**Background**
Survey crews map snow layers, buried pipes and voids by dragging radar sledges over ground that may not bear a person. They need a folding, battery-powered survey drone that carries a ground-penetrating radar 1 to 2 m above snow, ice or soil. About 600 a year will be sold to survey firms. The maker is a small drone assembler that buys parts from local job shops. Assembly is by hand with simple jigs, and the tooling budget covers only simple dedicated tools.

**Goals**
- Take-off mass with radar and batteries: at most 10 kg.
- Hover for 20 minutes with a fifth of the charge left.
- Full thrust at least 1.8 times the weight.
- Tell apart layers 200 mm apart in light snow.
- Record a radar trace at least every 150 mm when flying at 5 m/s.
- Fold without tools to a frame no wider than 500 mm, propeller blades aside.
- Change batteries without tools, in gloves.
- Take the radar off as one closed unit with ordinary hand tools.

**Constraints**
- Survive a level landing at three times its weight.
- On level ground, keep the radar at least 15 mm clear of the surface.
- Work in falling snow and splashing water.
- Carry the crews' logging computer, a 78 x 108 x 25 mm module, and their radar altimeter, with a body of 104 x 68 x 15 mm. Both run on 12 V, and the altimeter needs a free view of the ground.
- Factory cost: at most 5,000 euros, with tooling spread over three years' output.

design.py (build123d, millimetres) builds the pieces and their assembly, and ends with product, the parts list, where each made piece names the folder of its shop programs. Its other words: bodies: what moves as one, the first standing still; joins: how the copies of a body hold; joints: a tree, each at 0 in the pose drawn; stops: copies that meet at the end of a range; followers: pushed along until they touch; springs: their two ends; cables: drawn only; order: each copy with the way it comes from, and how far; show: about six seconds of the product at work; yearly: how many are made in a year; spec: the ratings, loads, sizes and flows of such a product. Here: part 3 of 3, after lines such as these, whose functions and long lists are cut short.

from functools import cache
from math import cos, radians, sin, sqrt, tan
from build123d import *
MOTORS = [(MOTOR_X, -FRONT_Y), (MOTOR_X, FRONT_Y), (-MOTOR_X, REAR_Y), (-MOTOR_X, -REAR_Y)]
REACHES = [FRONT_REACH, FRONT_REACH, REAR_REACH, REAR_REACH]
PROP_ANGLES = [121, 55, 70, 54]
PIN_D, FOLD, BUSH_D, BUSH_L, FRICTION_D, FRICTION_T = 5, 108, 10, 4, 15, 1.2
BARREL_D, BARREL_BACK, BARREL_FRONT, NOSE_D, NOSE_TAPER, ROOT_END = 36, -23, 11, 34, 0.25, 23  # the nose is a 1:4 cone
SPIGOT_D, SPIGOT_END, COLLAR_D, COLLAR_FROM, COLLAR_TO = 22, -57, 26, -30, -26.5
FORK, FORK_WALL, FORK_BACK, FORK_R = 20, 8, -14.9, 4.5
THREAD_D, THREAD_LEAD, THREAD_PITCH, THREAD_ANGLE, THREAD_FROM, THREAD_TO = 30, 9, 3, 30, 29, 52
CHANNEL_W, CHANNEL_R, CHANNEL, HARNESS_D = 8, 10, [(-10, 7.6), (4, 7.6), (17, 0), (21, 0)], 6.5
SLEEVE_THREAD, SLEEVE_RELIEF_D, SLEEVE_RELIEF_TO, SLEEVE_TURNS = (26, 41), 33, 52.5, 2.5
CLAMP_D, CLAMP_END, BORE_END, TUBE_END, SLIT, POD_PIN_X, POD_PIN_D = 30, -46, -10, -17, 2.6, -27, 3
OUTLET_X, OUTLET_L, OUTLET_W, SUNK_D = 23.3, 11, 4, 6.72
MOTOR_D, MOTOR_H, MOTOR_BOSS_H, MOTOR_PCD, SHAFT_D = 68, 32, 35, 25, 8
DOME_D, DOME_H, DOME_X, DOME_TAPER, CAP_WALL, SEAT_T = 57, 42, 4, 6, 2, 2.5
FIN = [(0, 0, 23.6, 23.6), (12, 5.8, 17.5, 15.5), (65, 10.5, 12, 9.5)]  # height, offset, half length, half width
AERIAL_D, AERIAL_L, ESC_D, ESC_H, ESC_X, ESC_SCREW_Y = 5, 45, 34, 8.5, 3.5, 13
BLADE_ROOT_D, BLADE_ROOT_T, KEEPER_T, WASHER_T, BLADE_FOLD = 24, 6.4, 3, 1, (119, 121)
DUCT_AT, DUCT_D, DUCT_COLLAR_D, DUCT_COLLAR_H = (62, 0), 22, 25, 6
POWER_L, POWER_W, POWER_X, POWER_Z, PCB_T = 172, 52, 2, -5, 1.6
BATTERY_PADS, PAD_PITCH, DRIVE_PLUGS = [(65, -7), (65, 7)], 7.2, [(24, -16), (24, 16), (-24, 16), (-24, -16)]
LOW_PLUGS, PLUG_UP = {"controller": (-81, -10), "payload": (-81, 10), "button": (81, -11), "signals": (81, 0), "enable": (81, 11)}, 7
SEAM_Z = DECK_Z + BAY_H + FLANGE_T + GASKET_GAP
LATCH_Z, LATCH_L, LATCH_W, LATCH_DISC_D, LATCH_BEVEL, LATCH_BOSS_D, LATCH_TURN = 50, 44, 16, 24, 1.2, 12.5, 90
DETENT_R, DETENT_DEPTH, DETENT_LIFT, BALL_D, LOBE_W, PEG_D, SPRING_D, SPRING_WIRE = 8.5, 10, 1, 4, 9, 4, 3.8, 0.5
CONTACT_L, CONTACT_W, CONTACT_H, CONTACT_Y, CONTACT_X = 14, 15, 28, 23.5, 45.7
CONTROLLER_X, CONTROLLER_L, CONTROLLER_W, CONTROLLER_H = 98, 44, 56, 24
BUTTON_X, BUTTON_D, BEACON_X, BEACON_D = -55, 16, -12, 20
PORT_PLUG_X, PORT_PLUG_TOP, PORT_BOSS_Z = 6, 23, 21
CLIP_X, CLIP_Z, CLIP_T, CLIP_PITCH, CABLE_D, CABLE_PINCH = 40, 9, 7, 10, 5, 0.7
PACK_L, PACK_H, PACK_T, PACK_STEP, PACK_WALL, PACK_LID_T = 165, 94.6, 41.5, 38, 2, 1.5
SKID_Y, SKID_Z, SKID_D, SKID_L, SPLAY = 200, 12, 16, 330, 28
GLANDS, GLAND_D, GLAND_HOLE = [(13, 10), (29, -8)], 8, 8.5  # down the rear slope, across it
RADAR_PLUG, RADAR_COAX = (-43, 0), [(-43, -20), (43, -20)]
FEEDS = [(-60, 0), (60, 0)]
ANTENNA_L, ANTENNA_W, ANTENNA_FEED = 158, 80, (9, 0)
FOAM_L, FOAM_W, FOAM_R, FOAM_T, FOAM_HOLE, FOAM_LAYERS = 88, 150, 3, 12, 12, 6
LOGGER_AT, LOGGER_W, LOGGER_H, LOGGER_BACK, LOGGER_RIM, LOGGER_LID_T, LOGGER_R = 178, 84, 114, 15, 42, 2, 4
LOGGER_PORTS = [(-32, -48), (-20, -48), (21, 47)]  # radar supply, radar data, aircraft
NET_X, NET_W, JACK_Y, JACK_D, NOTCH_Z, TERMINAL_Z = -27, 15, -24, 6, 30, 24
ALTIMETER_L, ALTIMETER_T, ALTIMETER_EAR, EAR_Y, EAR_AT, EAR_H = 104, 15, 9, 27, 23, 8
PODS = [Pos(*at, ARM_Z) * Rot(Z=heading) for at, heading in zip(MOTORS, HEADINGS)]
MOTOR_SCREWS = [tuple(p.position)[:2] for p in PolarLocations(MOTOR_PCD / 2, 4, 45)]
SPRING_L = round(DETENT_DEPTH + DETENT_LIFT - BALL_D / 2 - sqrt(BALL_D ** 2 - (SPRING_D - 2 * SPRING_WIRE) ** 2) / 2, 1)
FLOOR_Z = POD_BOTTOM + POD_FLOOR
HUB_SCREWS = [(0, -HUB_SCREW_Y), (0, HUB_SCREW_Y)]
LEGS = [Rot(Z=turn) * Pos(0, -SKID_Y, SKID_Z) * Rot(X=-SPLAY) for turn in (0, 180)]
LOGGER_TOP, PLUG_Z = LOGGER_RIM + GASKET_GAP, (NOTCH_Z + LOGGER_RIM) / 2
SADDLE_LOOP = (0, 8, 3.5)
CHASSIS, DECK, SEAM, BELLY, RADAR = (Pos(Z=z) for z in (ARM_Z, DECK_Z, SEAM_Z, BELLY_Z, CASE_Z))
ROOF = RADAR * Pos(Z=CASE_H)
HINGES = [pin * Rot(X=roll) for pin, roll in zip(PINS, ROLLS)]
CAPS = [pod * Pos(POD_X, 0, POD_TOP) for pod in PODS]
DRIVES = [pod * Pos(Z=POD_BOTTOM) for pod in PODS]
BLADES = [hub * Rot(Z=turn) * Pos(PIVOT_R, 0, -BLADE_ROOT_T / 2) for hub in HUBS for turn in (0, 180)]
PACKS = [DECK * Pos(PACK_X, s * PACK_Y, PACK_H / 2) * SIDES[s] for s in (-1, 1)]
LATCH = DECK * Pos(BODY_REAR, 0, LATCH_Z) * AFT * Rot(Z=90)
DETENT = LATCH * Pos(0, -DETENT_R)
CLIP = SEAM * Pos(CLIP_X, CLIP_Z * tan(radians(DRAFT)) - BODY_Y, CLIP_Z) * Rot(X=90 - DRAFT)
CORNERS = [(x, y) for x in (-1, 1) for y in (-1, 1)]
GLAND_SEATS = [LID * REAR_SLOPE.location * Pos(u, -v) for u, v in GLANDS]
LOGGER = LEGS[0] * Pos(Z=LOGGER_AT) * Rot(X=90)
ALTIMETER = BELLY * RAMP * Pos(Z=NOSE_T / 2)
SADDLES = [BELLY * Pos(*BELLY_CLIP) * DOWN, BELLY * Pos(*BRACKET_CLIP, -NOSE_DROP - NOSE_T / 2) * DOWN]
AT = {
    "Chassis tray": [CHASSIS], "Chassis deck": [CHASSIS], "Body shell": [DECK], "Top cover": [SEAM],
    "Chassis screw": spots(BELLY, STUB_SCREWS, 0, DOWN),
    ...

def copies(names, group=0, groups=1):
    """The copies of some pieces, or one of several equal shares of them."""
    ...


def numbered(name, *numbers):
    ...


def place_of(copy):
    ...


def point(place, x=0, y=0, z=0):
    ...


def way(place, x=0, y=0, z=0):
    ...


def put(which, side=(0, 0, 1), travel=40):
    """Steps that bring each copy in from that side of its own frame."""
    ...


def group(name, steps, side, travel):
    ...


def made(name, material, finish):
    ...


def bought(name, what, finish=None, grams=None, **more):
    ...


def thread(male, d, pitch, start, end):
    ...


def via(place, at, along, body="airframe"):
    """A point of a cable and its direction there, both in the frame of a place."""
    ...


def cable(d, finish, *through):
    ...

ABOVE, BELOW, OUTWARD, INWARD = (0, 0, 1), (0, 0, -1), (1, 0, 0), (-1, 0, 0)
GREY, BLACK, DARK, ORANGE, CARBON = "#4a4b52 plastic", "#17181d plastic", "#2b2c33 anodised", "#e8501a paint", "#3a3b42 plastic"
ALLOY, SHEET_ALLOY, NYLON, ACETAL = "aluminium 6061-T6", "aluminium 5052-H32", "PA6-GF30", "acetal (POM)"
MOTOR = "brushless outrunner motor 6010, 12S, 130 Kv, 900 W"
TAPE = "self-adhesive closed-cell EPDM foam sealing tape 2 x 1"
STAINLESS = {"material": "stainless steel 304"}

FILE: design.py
# Screws in tapped metal, and gland and button nuts, take threadlocker, which no join names
FASTENERS = {
    "Chassis screw": "TAPPING 3.5x32", "Socket screw": "TAPPING 3.5x38", "Body screw": "TAPPING 3.5x13", "Cover screw": "TAPPING 2.9x13",
    "Port screw": "TAPPING 2.9x16", "Strap screw": "TAPPING 2.9x16", "Board screw": "TAPPING 2.9x9.5", "Cap screw": "TAPPING 2.2x9.5",
    "Hinge screw": "ISO7380 M5x30", "Controller screw": "ISO4762 M2.5x12", "Clip screw": "ISO4762 M3x12",
    "Motor screw": "ISO10642 M3x10", "Hub screw": "ISO4762 M3x12", "Clamp screw": "ISO4762 M3x16", "Pivot screw": "ISO4762 M4x16",
    "Pinch screw": "ISO4762 M4x25", "Bracket screw": "ISO7380 M3x14", "Case screw": "ISO7380 M3x6", "Set screw": "ISO4026 M4x10",
    "Lock nut": "ISO10511 M3", "Gland nut": "ISO4035 M8x1", "Button nut": "ISO4035 M16x1"}

PIECES = {
    **made("Chassis tray", NYLON, "#34353c plastic"), **made("Chassis deck", NYLON, "#34353c plastic"),
    **made("Body shell", "PC-ABS", GREY), **made("Top cover", "PC-ABS", "#55555a plastic"), **made("Sensor pane", "acrylic", "#0c0c10 plastic"),
    **made("Cable clip", "ASA", BLACK), **made("Battery latch", NYLON, BLACK), **made("Detent spring", "stainless steel 304", "stainless steel"),
    **made("Battery case", "PC-ABS V0", "#3c3c42 plastic"), **made("Battery lid", "PC-ABS V0", "#3c3c42 plastic"), **made("Power board", "FR4", "green plastic"),
    **made("Hinge root", ALLOY, DARK), **made("Hinge tongue", ALLOY, DARK), **made("Lock sleeve", ALLOY, DARK),
    **made("Motor pod", "aluminium A380", "#25262d paint"), **made("Antenna seat", "PC-ABS", GREY), **made("Round cap", "PC-ABS", GREY),
    **made("Slim cap", "PC-ABS", "#2b2c33 plastic"), **made("Propeller hub", ALLOY, DARK), **made("Blade keeper", ALLOY, DARK),
    **made("Blade CCW", NYLON, "#4d4b4c plastic"), **made("Blade CW", NYLON, "#4d4b4c plastic"),
    **made("Leg socket", ALLOY, DARK), **made("Skid tee", NYLON, BLACK), **made("Foot", "rubber EPDM", "black rubber"),
    **made("Skid clamp", NYLON, BLACK), **made("Skid strap", ALLOY, DARK),
    **made("Cross tube", ALLOY, "aluminium"), **made("Case bracket", ACETAL, BLACK),
    **made("Radar case", SHEET_ALLOY, ORANGE), **made("End plate", SHEET_ALLOY, ORANGE), **made("Radar lid", SHEET_ALLOY, ORANGE),
    **made("Radar window", "ASA", BLACK), **made("Absorber", "foam", "black foam"),
    **made("Partition", SHEET_ALLOY, "aluminium"), **made("Lid gasket", "foam", "black foam"),
    **made("Antenna board", "FR4", "green plastic"), **made("Radar board", "FR4", "green plastic"),
    **made("Logger case", "ASA", "#1d2030 plastic"), **made("Logger lid", "ASA", "#1d2030 plastic"), **made("Logger strap", ACETAL, BLACK),
    **made("Nose bracket", SHEET_ALLOY, "#e5301e paint"),
    **bought("Front arm tube", "carbon fibre tube 25 x 22 x 257", CARBON, 44, material="carbon fibre"),
    **bought("Rear arm tube", "carbon fibre tube 25 x 22 x 219", CARBON, 38, material="carbon fibre"),
    **bought("Leg tube", "carbon fibre tube 22 x 20 x 262", BLACK, 27, material="carbon fibre"),
    **bought("Skid tube", "carbon fibre tube 16 x 14 x 330", BLACK, 24, material="carbon fibre"),
    **bought("Motor stator", MOTOR, DARK, 120, threads=[thread(False, 3, 0.5, [x, y, 0], [x, y, -8]) for x, y in MOTOR_SCREWS]),
    **bought("Motor rotor", MOTOR, DARK, 70, threads=[thread(False, 3, 0.5, [x, y, -MOTOR_BOSS_H], [x, y, 8 - MOTOR_BOSS_H]) for x, y in HUB_SCREWS]),
    **bought("Speed controller", "potted brushless speed controller on an aluminium base with thermal pad, 12S, 20 A, with a 5 V output", BLACK, 20),
    **bought("Arm lamp", "LED navigation lamp module 5 V 0.5 W", "#b9bcc8 plastic", 2),
    **bought("Radio antenna", "2.4 GHz sleeve dipole antenna", BLACK, 3),
    **bought("Positioning antenna", "multi-band GNSS helix antenna", BLACK, 18),
    **bought("Flight controller", "flight controller with radio, RTK receiver and two SMBus ports on an adhesive damping pad, 12 V 5 W", BLACK, 75),
    # Each pack's blades are dead until its enable contact is grounded; it then precharges the drives and switches on
    **bought("Cell pack", "12S smart lithium pouch pack 52.8 V 274 Wh with 60 A fuse, protection board, thermistor, SMBus gauge, "
                          "output switch with precharge, and blade plug", "aluminium", 1240),
    **bought("Battery socket", "blind-mate blade socket 60 V 45 A with sprung contacts, and three for enable and SMBus", BLACK, 6),
    **bought("Camera", "camera module with bezel, 11 mm", "#15181c plastic", 1),
    **bought("Infrared ranger", "infrared range sensor with bezel, 10 mm", "#3a0f6a plastic", 1),
    **bought("Upward camera", "camera module with bezel, 6 mm", "#15181c plastic", 0.5),
    **bought("Upward ranger", "infrared time-of-flight range sensor module", BLACK, 0.5),
    **bought("Power button", "sealed latching push button M16, 60 V 2 A", "#77736c plastic", 10, threads=[thread(True, BUTTON_D, 1, [0, 0, 0], [0, 0, -14])]),
    **bought("Beacon", "LED anti-collision beacon 12 V 1 W", "chrome", 5),
    **bought("Vent mesh", "self-adhesive water-repellent vent mesh 54 x 60", BLACK, 1),
    **bought("Payload port", "sealed panel socket 12 V 3 A with its plug", "#26272b plastic", 16),
    **bought("Computer", "single-board logging computer module 12 V 5 W", "green plastic", 110),
    **bought("Network plug", "RJ45 plug with boot", "#b9b6b8 plastic", 6), **bought("Altimeter plug", "4-pole round cable plug", BLACK, 6),
    **bought("Altimeter", "24 GHz radar altimeter 12 V 1.5 W", "#e6d8c0 plastic", 95),
    **bought("Cable gland", "cable gland M8 x 1", BLACK, 3, threads=[thread(True, GLAND_D, 1, [0, 0, 0], [0, 0, -7])]),
    # The hinge screw is set so that the arm folds at 1.5 N m, which is 5 N at its motor
    **bought("Friction washer", "nylon washer 5.3 x 15 x 1.2", BLACK, material="PA6"),
    **bought("Hinge bush", "stainless spacer 10 x 5.1 x 4", "stainless steel", **STAINLESS),
    **bought("Pod pin", "coiled spring pin 3 x 5", "stainless steel", **STAINLESS), **bought("Detent ball", "BALL 4", **STAINLESS),
    **bought("Pivot spacer", "stainless spacer 8 x 4.2 x 7", "stainless steel", **STAINLESS),
    **bought("Latch washer", "large washer 4.3 x 12 x 1", "stainless steel", **STAINLESS),
    **bought("Wave washer", "wave spring washer 8.4 x 12, free height 1.5, 80 N/mm", "stainless steel", 0.2, material="stainless spring steel 301", flexible=True),
    **bought("Sleeve ring", "ORING 25x1.5", material="rubber EPDM"), **bought("Cable saddle", "nylon P-clip for a 4 mm cable", BLACK, 0.5),
    **bought("Cover seal", TAPE, "black foam", material="foam"), **bought("Logger seal", TAPE, "black foam", material="foam"),
    **bought("Battery pad", "self-adhesive foam pad 30 x 16 x 4", "black foam", material="foam"),
    **bought("Tube plug", "rubber plug for a 16 x 1 tube", "black rubber", 2, material="rubber EPDM"), **bought("Clip insert", "INSERT M3x4"),
    **bought("Arm grommet", "rubber cable bush for a 15 mm bore", "black rubber", 1, material="rubber EPDM"),
    **bought("Feed grommet", "rubber grommet 8 x 2 for 1 mm sheet", "black rubber", 0.3, material="rubber EPDM"),
    **bought("Logger grommet", "rubber grommet 8 x 4.6 for a 2.2 mm wall", "black rubber", 0.3, material="rubber EPDM"),
    **bought("Latch insert", "INSERT M4x8"), **bought("Clinch nut", "CLINCH M3"), **bought("Standoff", "STANDOFF M3x8"),
    **{name: {"bought": size, "finish": "blackened steel" if name == "Cap screw" else "stainless steel", **STAINLESS} for name, size in FASTENERS.items()},
}
PIECES["Hinge root"]["threads"] = [thread(False, PIN_D, 0.8, [0, 0, -BARREL_D / 2], [0, 0, -FORK / 2])]

TUBES = copies("Front arm tube, Rear arm tube")
BLADE_COPIES = [f"Blade {hand}-{k}" for first in (1, 3) for hand in ("CCW", "CW") for k in (first, first + 1)]
UNDONE = 360 * SLEEVE_TURNS
# Before the arms fold, each propeller is turned to a heading and its two blades are swung round
PARKING = [(0, 85, -95), (0, -85, 95), (-70, -30, 30), (70, 30, -30)]
PARKED = {}
for k, ((heading, first, second), angle) in enumerate(zip(PARKING, PROP_ANGLES)):
    PARKED |= {f"rotor {k + 1}": (heading - angle) % 360, f"blade {2 * k + 1}": first, f"blade {2 * k + 2}": second}
bodies, joins, joints, stops, arm_steps, prop_steps = {"airframe": ["Chassis tray-1"]}, [], [], [], [], []

for k, (hinge, pod) in enumerate(zip(HINGES, PODS)):
    n, mine = k + 1, lambda names: copies(names, k, 4)
    arm, pair = f"arm {n}", (2 * k + 1, 2 * k + 2)
    root, tongue, sleeve, ring, pin = mine("Hinge root, Hinge tongue, Lock sleeve, Sleeve ring, Pod pin")
    mount, stator, rotor, hub = mine("Motor pod, Motor stator, Motor rotor, Propeller hub")
    spacers, washers, pivots = (numbered(name, *pair) for name in ("Pivot spacer", "Wave washer", "Pivot screw"))
    cap = copies("Slim cap, Radio antenna", k, 2) if k < 2 else copies("Antenna seat, Positioning antenna, Round cap", k - 2, 2)
    bodies[arm] = [tongue, TUBES[k], mount, pin, stator, *cap, *mine("Motor screw, Speed controller, Controller screw, Arm lamp, Cap screw"),
                   *numbered("Clamp screw", *pair), *numbered("Lock nut", *pair)]
    bodies[f"sleeve {n}"] = [sleeve, ring]
    bodies[f"rotor {n}"] = [rotor, hub, *mine("Hub screw, Blade keeper"), *spacers, *washers, *pivots]
    joins += [[f"Arm grommet-{n}", root, "press"], [TUBES[k], tongue, "glue"], [mount, TUBES[k], "clamp"], [pin, mount, "press"],
              [f"Arm lamp-{n}", mount, "glue"], *[[c, cap[0], "glue"] for c in cap[1:]]]
    clear = {**PARKED, f"sleeve {n}": UNDONE}
    if k < 2:  # the rear arm of that side folds first
        clear |= {f"sleeve {4 - k}": UNDONE, f"fold {4 - k}": FOLD}
    joints += [
        {"name": f"fold {n}", "type": "hinge", "on": "airframe", "moves": arm, "at": point(hinge), "axis": way(hinge, z=1), "range": [0, FOLD],
         "after": clear, "holds_by": [mine("Friction washer")[0], tongue]},
        # Turned on past its range, it leaves its thread but stays captive on the tube
        {"name": f"sleeve {n}", "type": "screw", "on": arm, "moves": f"sleeve {n}", "at": point(hinge), "axis": way(hinge, x=1), "pitch": THREAD_LEAD,
         "range": [0, UNDONE], "comes_out": True, "holds_by": [ring, TUBES[k]]},
        {"name": f"rotor {n}", "type": "hinge", "on": arm, "moves": f"rotor {n}", "at": point(pod), "axis": [0, 0, 1]}]
    stops += [{"joint": f"fold {n}", "at": at, "between": [tongue, root]} for at in (0, FOLD)]
    for b in pair:
        bodies[f"blade {b}"] = [BLADE_COPIES[b - 1]]
        joints += [{"name": f"blade {b}", "type": "hinge", "on": f"rotor {n}", "moves": f"blade {b}", "at": point(BLADES[b - 1]), "axis": [0, 0, 1],
                    "range": [-BLADE_FOLD[k % 2], BLADE_FOLD[1 - k % 2]], "holds_by": [f"Wave washer-{b}", BLADE_COPIES[b - 1]]}]
    pod_steps = [{"put": [mount]}, {"put": [stator, rotor], "from": BELOW, "travel": 30},
                 *put(mine("Motor screw, Speed controller, Controller screw, Arm lamp"), travel=60),
                 *group(f"cap {n}", put(cap, travel=60), ABOVE, 30), *put(mine("Cap screw"))]
    # Each arm is built, wired and tried on the bench, then laid in the tray and plugged into the power board
    arm_steps += group(arm, [
        {"put": [root]}, *put([tongue], OUTWARD), *put(mine("Friction washer"), (0, 1, 0), 30), *put(mine("Hinge bush, Hinge screw, Arm grommet")),
        {"group": f"sleeve {n}", "steps": put([sleeve, ring], travel=10)},
        {"put": [f"@sleeve {n}"], "path": [way(hinge, x=3 * THREAD_LEAD), way(hinge, x=50)], "lead": THREAD_LEAD, "at": point(hinge)},
        *put([TUBES[k]]), *group(f"pod {n}", pod_steps, way(pod, x=1), 40),
        *put([pin], travel=7), *put(numbered("Clamp screw", *pair) + numbered("Lock nut", *pair))], ABOVE, 40)
    prop_steps += group(f"propeller {n}", [{"put": [hub]}, *put(spacers), *put([BLADE_COPIES[b - 1] for b in pair], BELOW), *put(washers),
                                           *put(mine("Blade keeper"), BELOW), *put(pivots)], BELOW, 20) + put(mine("Hub screw"))

for k, pack in enumerate(PACKS):
    case, cells, lid = bodies[f"battery {k + 1}"] = copies("Battery case, Cell pack, Battery lid", k, 2)
    joins += [[lid, case, "glue"], [cells, lid, "glue"], *[[c, "Body shell-1", "glue"] for c in copies("Battery socket, Battery pad", k, 2)]]
    joints += [{"name": f"battery {k + 1}", "type": "slide", "on": "airframe", "moves": f"battery {k + 1}", "at": point(pack), "axis": [-1, 0, 0],
                "range": [0, PACK_L + 10], "comes_out": True, "after": {"latch": LATCH_TURN}}]
    leg, tee, skid, socket = copies("Leg tube, Skid tee, Skid tube, Leg socket", k, 2)
    joins += [[leg, tee, "glue"], [skid, tee, "glue"], [socket, leg, "clamp"], *[[foot, skid, "glue"] for foot in copies("Foot", k, 2)]]
for k, (x, y) in enumerate(CORNERS):
    clamp, plug, cross, skid = f"Skid clamp-{k + 1}", f"Tube plug-{k + 1}", f"Cross tube-{1 + (x > 0)}", f"Skid tube-{1 + (y > 0)}"
    joins += [[clamp, cross, "glue"], [plug, cross, "press"], [clamp, skid, "clamp"]]
bodies["latch"], bodies["detent"] = ["Battery latch-1"], ["Detent ball-1"]
joints += [{"name": "latch", "type": "hinge", "on": "airframe", "moves": "latch", "at": point(LATCH), "axis": [-1, 0, 0], "range": [0, LATCH_TURN],
            "holds_by": ["Detent ball-1", "Battery latch-1"]},
           {"name": "detent", "type": "slide", "on": "airframe", "moves": "detent", "at": point(DETENT), "axis": [1, 0, 0], "range": [-0.2, DETENT_LIFT + 0.2]}]
stops += [{"joint": "latch", "at": at, "between": ["Battery latch-1", "Body shell-1"]} for at in (0, LATCH_TURN)]
COVER_SENSORS = copies("Camera")[:8] + copies("Infrared ranger")[:6] + copies("Upward camera")
BELLY_SENSORS = ["Camera-10", "Camera-11", "Infrared ranger-7"]
joins += [[c, "Top cover-1", "glue"] for c in COVER_SENSORS + copies("Sensor pane, Beacon, Vent mesh")]
joins += [[c, pane, "glue"] for c, pane in zip(copies("Upward ranger"), copies("Sensor pane"))]
joins += [[c, "Chassis tray-1", "glue"] for c in BELLY_SENSORS]
joins += [[c, "Body shell-1", "glue"] for c in ("Camera-9", "Flight controller-1", "Cover seal-1")]
joins += [["Latch insert-1", "Body shell-1", "press"], ["Clip insert-1", "Top cover-1", "press"]]  # knurled, and melted in
# Clinch nuts and standoffs hold by the sheet that flows into their grooves
NUTS = copies("Clinch nut")
joins += [[c, "End plate-1" if place_of(c).position.X < 0 else "End plate-2", "press"] for c in NUTS[:18]]
joins += [[c, "Radar case-1", "press"] for c in NUTS[18:22] + copies("Standoff")] + [[c, "Partition-1", "press"] for c in NUTS[22:]]
joins += [[c, "Radar window-1", "glue"] for c in copies("Antenna board")]
joins += [[c, on, "glue"] for c, on in zip(copies("Absorber"), copies("Radar case, Radar case, Absorber"))]
joins += [[c, "Logger case-1", "glue"] for c in copies("Computer, Logger seal")]
joins += [[c, "Computer-1", "press"] for c in copies("Network plug, Altimeter plug")]  # each plug locks with its own latch
joins += [[c, "Leg tube-1", "clamp"] for c in copies("Logger strap")]

order = [{"put": ["Chassis tray-1"]}, *put(BELLY_SENSORS + copies("Power board") + copies("Board screw")[:6]), *arm_steps,
         *put("Chassis deck, Chassis screw", travel=50), *put("Leg socket", BELOW, 70), *put("Socket screw"),
         *put("Body shell"), *put(numbered("Body screw", 1, 2, 3, 4) + copies("Flight controller"), travel=130), *put("Battery socket", INWARD, 20),
         *put(["Camera-9"] + copies("Latch insert, Battery pad, Cover seal")),
         *group("cover", [{"put": ["Top cover-1"]}, *put(COVER_SENSORS), *put("Sensor pane"), *put("Upward ranger", BELOW, 10),
                          *put("Power button, Button nut, Beacon, Vent mesh, Payload port, Port screw, Clip insert")], ABOVE, 40),
         *put(numbered("Cover screw", 1, 2, 3, 4))]
order += put("Nose bracket", BELOW, 15) + put(numbered("Body screw", 5, 6, 7, 8), travel=20) + put("Altimeter", OUTWARD)
order += put(numbered("Clamp screw", 17, 18) + copies("Cable clip, Cable saddle, Clip screw") + numbered("Lock nut", 9, 10, 11) + ["Board screw-7"], travel=20)
leg_steps = [group(f"leg {k + 1}", [*put([f"Skid tee-{k + 1}"]), *put([f"Skid tube-{k + 1}"], travel=SKID_L), *put(copies("Leg tube, Foot", k, 2))],
                   way(leg, z=-1), 50) + put(copies("Pinch screw", k, 2)) for k, leg in enumerate(LEGS)]
SCREWS = copies("Case screw")
radar_steps = [{"put": ["Radar case-1"]}, *put(NUTS[18:22] + copies("Feed grommet")), *put("Standoff", BELOW, 110),
               *group("partition", [{"put": ["Partition-1"]}, *put(NUTS[22:], travel=8)], BELOW, 110), *put(SCREWS[:2]), *put("Absorber", BELOW, 110)]
for k in (0, 1):
    nuts = [a for a, b, how in joins if b == f"End plate-{k + 1}"]
    radar_steps += group(f"end {k + 1}", [{"put": [f"End plate-{k + 1}"]}, *put(nuts, travel=8)], [2 * k - 1, 0, 0], 40)
radar_steps += put(SCREWS[2:6]) + group("window", [{"put": ["Radar window-1"]}, *put("Antenna board")], BELOW, 30) + put(SCREWS[6:14])
radar_steps += put(copies("Radar board") + SCREWS[14:18] + copies("Lid gasket"))
radar_steps += group("lid", [{"put": ["Radar lid-1"]}, *put("Cable gland, Gland nut", travel=15)], ABOVE, 40) + put(SCREWS[18:])
for k in (0, 1):
    ends = [{"put": [c], "from": [0, y, 0], "travel": 130} for c, y in zip(copies("Case bracket, Tube plug, Skid clamp", k, 2), (-1, 1) * 3)]
    radar_steps += group(f"carrier {k + 1}", [{"put": [f"Cross tube-{k + 1}"]}, *ends], [2 * k - 1, 0, 0], 80)
# The radar goes on and comes off whole, with its carriers, while one leg is out
order += [*leg_steps[0], {"group": "radar", "steps": radar_steps + put("Bracket screw, Set screw")}, {"put": ["@radar"], "path": [[0, 0, 10], [0, 450, 0]]}]
order += leg_steps[1] + put("Skid strap", (0, -1, 0), 15) + put(copies("Clamp screw")[8:16], travel=20)
order += group("logger", [*put("Logger case, Logger grommet, Computer, Logger seal, Logger lid"), *put(numbered("Cover screw", 5, 6, 7, 8))], way(LOGGER, z=1), 40)
order += put("Logger strap", (0, -1, 0), 15) + put("Strap screw, Network plug, Altimeter plug", travel=20) + prop_steps
for k in (0, 1):
    order += group(f"battery {k + 1}", put(copies("Battery lid, Cell pack, Battery case", k, 2), travel=50), INWARD, PACK_L + 10)
order += put(["Detent spring-1", "Detent ball-1", "Pivot spacer-9", "Battery latch-1", "Wave washer-9", "Latch washer-1", "Pivot screw-9"])

# Cables outside: two from the payload port to the logger, two on to the radar and one to the altimeter
PALE, SOOT, RED, WORLD = "#a9a8ad plastic", "black rubber", "#b3201a plastic", Pos()
PORT, RADAR_BOARD, POWER, CONTROLLER = (AT[name][0] for name in ("Payload port", "Radar board", "Power board", "Flight controller"))
LOGGER_INLETS = [[via(LOGGER, (x, y, LOGGER_BACK - 4), ABOVE), via(LOGGER, (x, y, TERMINAL_Z), ABOVE)] for x, y in LOGGER_PORTS]
GLAND_OUTLETS = [[via(RADAR_BOARD, (RADAR_PLUG[0], y, PCB_T + PLUG_UP), (-1, 0, 1)), via(seat, (0, 0, -8), ABOVE), via(seat, (0, 0, 13), ABOVE)]
                 for seat, y in zip(GLAND_SEATS, (2.5, -2.5))]

cables = [
    cable(CABLE_D, PALE, via(PORT, (PORT_PLUG_X - 2.6, 0, PORT_PLUG_TOP), ABOVE), via(WORLD, (30, -50, 455), (1, -0.5, 0)),
          *[via(CLIP, (-CLIP_PITCH / 2, y, (CABLE_D - CABLE_PINCH) / 2), (0, -1, 0)) for y in (8, -8)], via(WORLD, (40, -64, 335), (0.3, 0, -1)), via(WORLD, (78, -61, 270), (0.5, 0, -1)),
          via(WORLD, (82, -66, 218), (-0.6, -0.4, -1)), via(WORLD, (48, -80, 198), (-1, 0, 0)), *LOGGER_INLETS[2]),
    cable(CABLE_D, PALE, via(PORT, (PORT_PLUG_X + 2.6, 0, PORT_PLUG_TOP), ABOVE), via(WORLD, (42, -50, 464), (1, -0.4, 0)),
          *[via(CLIP, (CLIP_PITCH / 2, y, (CABLE_D - CABLE_PINCH) / 2), (0, -1, 0)) for y in (8, -8)], via(WORLD, (36, -60, 335), (-0.4, 0, -1)), via(WORLD, (29, -68, 280), (0, -0.3, -1)),
          via(LOGGER, (32, 50, 4), (0, -1, 0)), via(LOGGER, (30, -45, 6), (-0.1, -1, 0)), via(LOGGER, (16, -80, 14), (-0.5, -1, 0.2)), via(LOGGER, (-2, -105, 16), (-1, -1, 0)),
          via(LOGGER, (-26, -132, 3), (0, -1, -1)), via(LOGGER, (0, -132, -18), (1, 0, 0)), via(LOGGER, (17, -122, 10), (-0.3, 0.6, 1)),
          via(LOGGER, (-10, -104, 27), (-1, 0.8, 0.3)), via(LOGGER, (NET_X, -LOGGER_H / 2 - 28, PLUG_Z), (0, 1, 0))),
    cable(CABLE_D, SOOT, *GLAND_OUTLETS[0], via(WORLD, (-105, -20, 184), (-1, -1.4, -0.1)), via(WORLD, (-125, -85, 160), (0.1, -1, -0.4)),
          via(WORLD, (-88, -132, 130), (1, -0.5, -0.3)), via(LOGGER, (-48, -54, 1), (1, 0.5, 0)), *LOGGER_INLETS[0]),
    cable(CABLE_D, "#6d6468 plastic", *GLAND_OUTLETS[1], via(WORLD, (-118, -35, 172), (-0.7, -1, -0.1)), via(WORLD, (-125, -100, 148), (0.3, -1, -0.4)),
          via(WORLD, (-82, -142, 122), (1, -0.3, -0.3)), via(LOGGER, (-36, -62, 0), (1, 0.7, 0)), *LOGGER_INLETS[1]),
    cable(4, SOOT, via(LOGGER, (LOGGER_W / 2 + 42, JACK_Y, PLUG_Z), OUTWARD), via(WORLD, (98, -135, 190), (-0.2, 1, 0.5)), via(WORLD, (60, -85, 208), (-1, 1, 0.3)),
          via(SADDLES[0], SADDLE_LOOP, OUTWARD), via(WORLD, (80, -45, 210), (0.5, -0.3, -1)), via(WORLD, (108, -45, 178), OUTWARD),
          via(SADDLES[1], SADDLE_LOOP, OUTWARD), via(WORLD, (180, -28, 185), (1, 0, -1)), via(WORLD, (200, -20, 163), OUTWARD),
          via(ALTIMETER, (50, -15, EAR_H - ALTIMETER_T), (0.4, 0, 1)))]


# Wiring inside
# Cables are drawn without their small plugs; they add 200 g to the pieces
def duct(x, y, along):
    return via(DECK, (DUCT_AT[0] + x, DUCT_AT[1] + y, 0), along)


def plug(name, y, along=ABOVE):
    return via(POWER, (LOW_PLUGS[name][0], LOW_PLUGS[name][1] + y, PCB_T + PLUG_UP), along)


def arm_run(k, y=0, z=0):
    """From the chassis through the root, the tongue's channel and the tube into the pod; folding slackens it."""
    hinge, arm = HINGES[k], f"arm {k + 1}"
    return [via(hinge, (SPIGOT_END - 3, y, z), OUTWARD), via(hinge, (SPIGOT_END + 8, y, z), OUTWARD), via(hinge, (FORK_BACK - 4, y + 3, z), (3, 1, 0)),
            *[via(hinge, (u, y + v, z), OUTWARD, arm) for u, v in ((0, CHANNEL[0][1]), CHANNEL[-1], (REACHES[k] + TUBE_END + 3, 0))]]


POLES = [(RED, -1), (SOOT, 1)]
for colour, pole in POLES:
    for socket, (x, y) in zip(AT["Battery socket"], BATTERY_PADS):
        cables += [cable(3.6, colour, via(socket, (CONTACT_L, 0, 5 * pole), OUTWARD), via(socket, (CONTACT_L + 8 + 2 * pole, -y, -15), BELOW),
                         duct(2 * pole - 1, y, BELOW), via(POWER, (x + pole * PAD_PITCH / 2, y, PCB_T), BELOW))]
    low = [[plug(name, 1.25 * pole), *[via(CHASSIS, (x, LOW_PLUGS[name][1] + pole, 11), OUTWARD) for x in (-70, 35)], duct(u, 0.8 * pole, ABOVE)]
           for name, u in (("controller", -7), ("payload", -9))]
    cables += [cable(1.4, colour, *low[0], via(CONTROLLER, (-CONTROLLER_L / 2, 2 * pole, 14), OUTWARD)),
               cable(1.4, colour, *low[1], via(SEAM, (56, pole, -8), ABOVE), via(SEAM, (28, -28, 6 + pole), (-1, -0.7, 0)), via(PORT, (3 * pole, 0, -9), ABOVE)),
               cable(1.4, colour, plug("button", 1.25 * pole), duct(-4, 0.8 * pole, ABOVE), via(SEAM, (20, pole, -8), INWARD), via(AT["Power button"][0], (0, 3 * pole, -18), ABOVE)),
               cable(1.4, colour, via(CONTROLLER, (-18, 2 * pole, CONTROLLER_H), ABOVE), via(SEAM, (30, 4 + pole, 4), INWARD), via(AT["Beacon"][0], (0, 3 * pole, -8), ABOVE))]
    for k, (x, y) in enumerate(DRIVE_PLUGS):
        arm, esc, lamp, out, ahead = f"arm {k + 1}", AT["Speed controller"][k], AT["Arm lamp"][k], y / abs(y), x / abs(x)
        cables += [cable(2.4, colour, via(POWER, (x + 2.5 * pole, out * POWER_W / 2, PCB_T + 2.5), (0, out, 0)), via(CHASSIS, (45 * ahead, (42 + 1.5 * pole) * out, 0), (ahead, 0, 0)),
                         via(CHASSIS, (82 * ahead, 18 * out, 4 + 1.2 * pole), (ahead, 0, 0)), *arm_run(k, -0.7, 1.2 * pole), via(esc, (-4, 3 * pole, ESC_H), BELOW, arm)),
                   cable(1, colour, via(esc, (14, 2 * pole, ESC_H), ABOVE, arm), via(lamp, (-4, 2 * pole, -4), ABOVE, arm))]
for socket, side in zip(AT["Battery socket"], (-1, 1)):  # each pack's enable wire, and its gauge's SMBus pair
    cables += [cable(1, PALE, via(socket, (CONTACT_L, -3 * side, 0), OUTWARD), duct(-1, side, BELOW), plug("enable", 1.25 * side, BELOW)),
               cable(1.6, PALE, via(socket, (CONTACT_L, 3 * side, 0), OUTWARD), via(CONTROLLER, (-17, 24 * side, CONTROLLER_H), BELOW))]
cables += [cable(2.4, PALE, plug("signals", 0), duct(8, 0, ABOVE), via(CONTROLLER, (-CONTROLLER_L / 2, 0, 8), OUTWARD))]  # pack voltages, button and hold line
for k, pod in enumerate(PODS):
    arm, side, esc = f"arm {k + 1}", 1 if MOTORS[k][1] > 0 else -1, AT["Speed controller"][k]
    turn = via(CHASSIS, (DUCT_AT[0] + (10 if k < 2 else -22), side * 8, 9), (1 if k < 2 else -1, side * 0.3, 0))
    aerial = via(CAPS[k], (FIN[-1][1], 0, FIN[-1][0] - CAP_WALL - AERIAL_L) if k < 2 else (0, 0, SEAT_T), ABOVE, arm)
    for z, end in ((-1, via(esc, (0, 0, ESC_H), BELOW, arm)), (1, aerial)):  # two-core throttle lead, coaxial feeder
        cables += [cable(1.4, PALE, via(CONTROLLER, (-CONTROLLER_L / 2, side * (6 + z), 18 - k), INWARD), duct(5 + z, side * (3 + k // 2 * 2), BELOW), turn, *arm_run(k, 1.3, 0.8 * z), end)]
    cables += [cable(HARNESS_D, SOOT, *arm_run(k))]  # one silicone sheath round all four, gripped by the arm's grommet
    cables += [cable(2.4, SOOT, via(esc, (ESC_X + ESC_D / 2, y, 5), OUTWARD, arm), via(pod, (OUTLET_X, y, FLOOR_Z), BELOW, arm), via(DRIVES[k], (OUTLET_X, y, -9), BELOW, arm)) for y in (-2.6, 0, 2.6)]
cables += [cable(2.4, PALE, via(CONTROLLER, (-17, -18, CONTROLLER_H), ABOVE), via(SEAM, (40, -26, 9), (-1, -0.4, 0)), via(PORT, (0, 0, -9), ABOVE))]  # the logger's data
SENSORS = [place_of(c) for c in COVER_SENSORS + copies("Upward ranger") + ["Camera-9"]]
for k, sensor in enumerate(sorted(SENSORS, key=lambda place: place.position.Y)):  # multi-core sensor leads
    x, y, z = sensor.position
    lane = [via(SEAM, (50, 2 * k - 18, 8), OUTWARD)] if x < 40 else [via(SEAM, (115, y, 3), (-1, 0, -1))] if x > 100 and z > SEAM_Z else []
    cables += [cable(1.6, SOOT, via(sensor, (0, 0, -3), BELOW), *lane, via(CONTROLLER, (-12, 2 * k - 18, CONTROLLER_H), BELOW))]
for y, sensor in zip((2, -2, 0), BELLY_SENSORS):
    cables += [cable(1.6, SOOT, via(place_of(sensor), (0, 0, -4), BELOW), via(CHASSIS, (-70, y - 15, 13), OUTWARD), via(CHASSIS, (35, y - 15, 13), OUTWARD),
                     duct(-6, y - 4.5, ABOVE), via(CONTROLLER, (-CONTROLLER_L / 2, y - 14, 10), OUTWARD))]
for (x, y), feed, antenna in zip(RADAR_COAX, FEEDS, AT["Antenna board"]):
    cables += [cable(1.4, PALE, via(RADAR_BOARD, (x, y, PCB_T + 1.3), (x, 0, 20)), via(ROOF, (*feed, 3), BELOW), via(ROOF, (*feed, -FOAM_LAYERS * FOAM_T), BELOW), via(antenna, (*ANTENNA_FEED, PCB_T + 1.3), BELOW))]

ARMS = (1, 2, 3, 4)
product = {
    "name": "Survey quadcopter with ground-penetrating radar",
    "yearly": 600,
    "pieces": PIECES, "bodies": bodies, "joins": joins, "joints": joints, "stops": stops, "order": order, "cables": cables,
    "followers": [{"joint": "detent", "between": ["Detent ball-1", "Battery latch-1"], "toward": -1}],
    "springs": [{"copy": "Detent spring-1", "from": ["airframe", point(DETENT, z=-DETENT_DEPTH)], "to": ["detent", point(DETENT, z=SPRING_L - DETENT_DEPTH)]}],
    "spec": {"size": [None, None, 430], "grams": 9000, "volts": 52.8, "watts": 1100, "run_hours": 0.5,
             "loads": [{"on": f"Motor pod-{n}", "newtons": 45, "way": [0, 0, 1], "at": point(DRIVES[n - 1])} for n in ARMS]},
    "show": [{"light": True, "seconds": 0.3},
             {"move": {f"rotor {n}": 1080 * (-1) ** (n + 1) + PARKED[f"rotor {n}"] for n in ARMS}, "seconds": 2.4, "steady": True},
             {"move": {**{f"sleeve {n}": UNDONE for n in ARMS}, **{f"blade {b}": PARKED[f"blade {b}"] for b in range(1, 9)}}, "seconds": 0.8},
             {"move": {"latch": LATCH_TURN, "fold 3": FOLD, "fold 4": FOLD}, "seconds": 1},
             {"move": {"fold 1": FOLD, "fold 2": FOLD}, "seconds": 1},
             {"move": {"battery 1": PACK_L * 0.6}, "seconds": 0.8}],
}
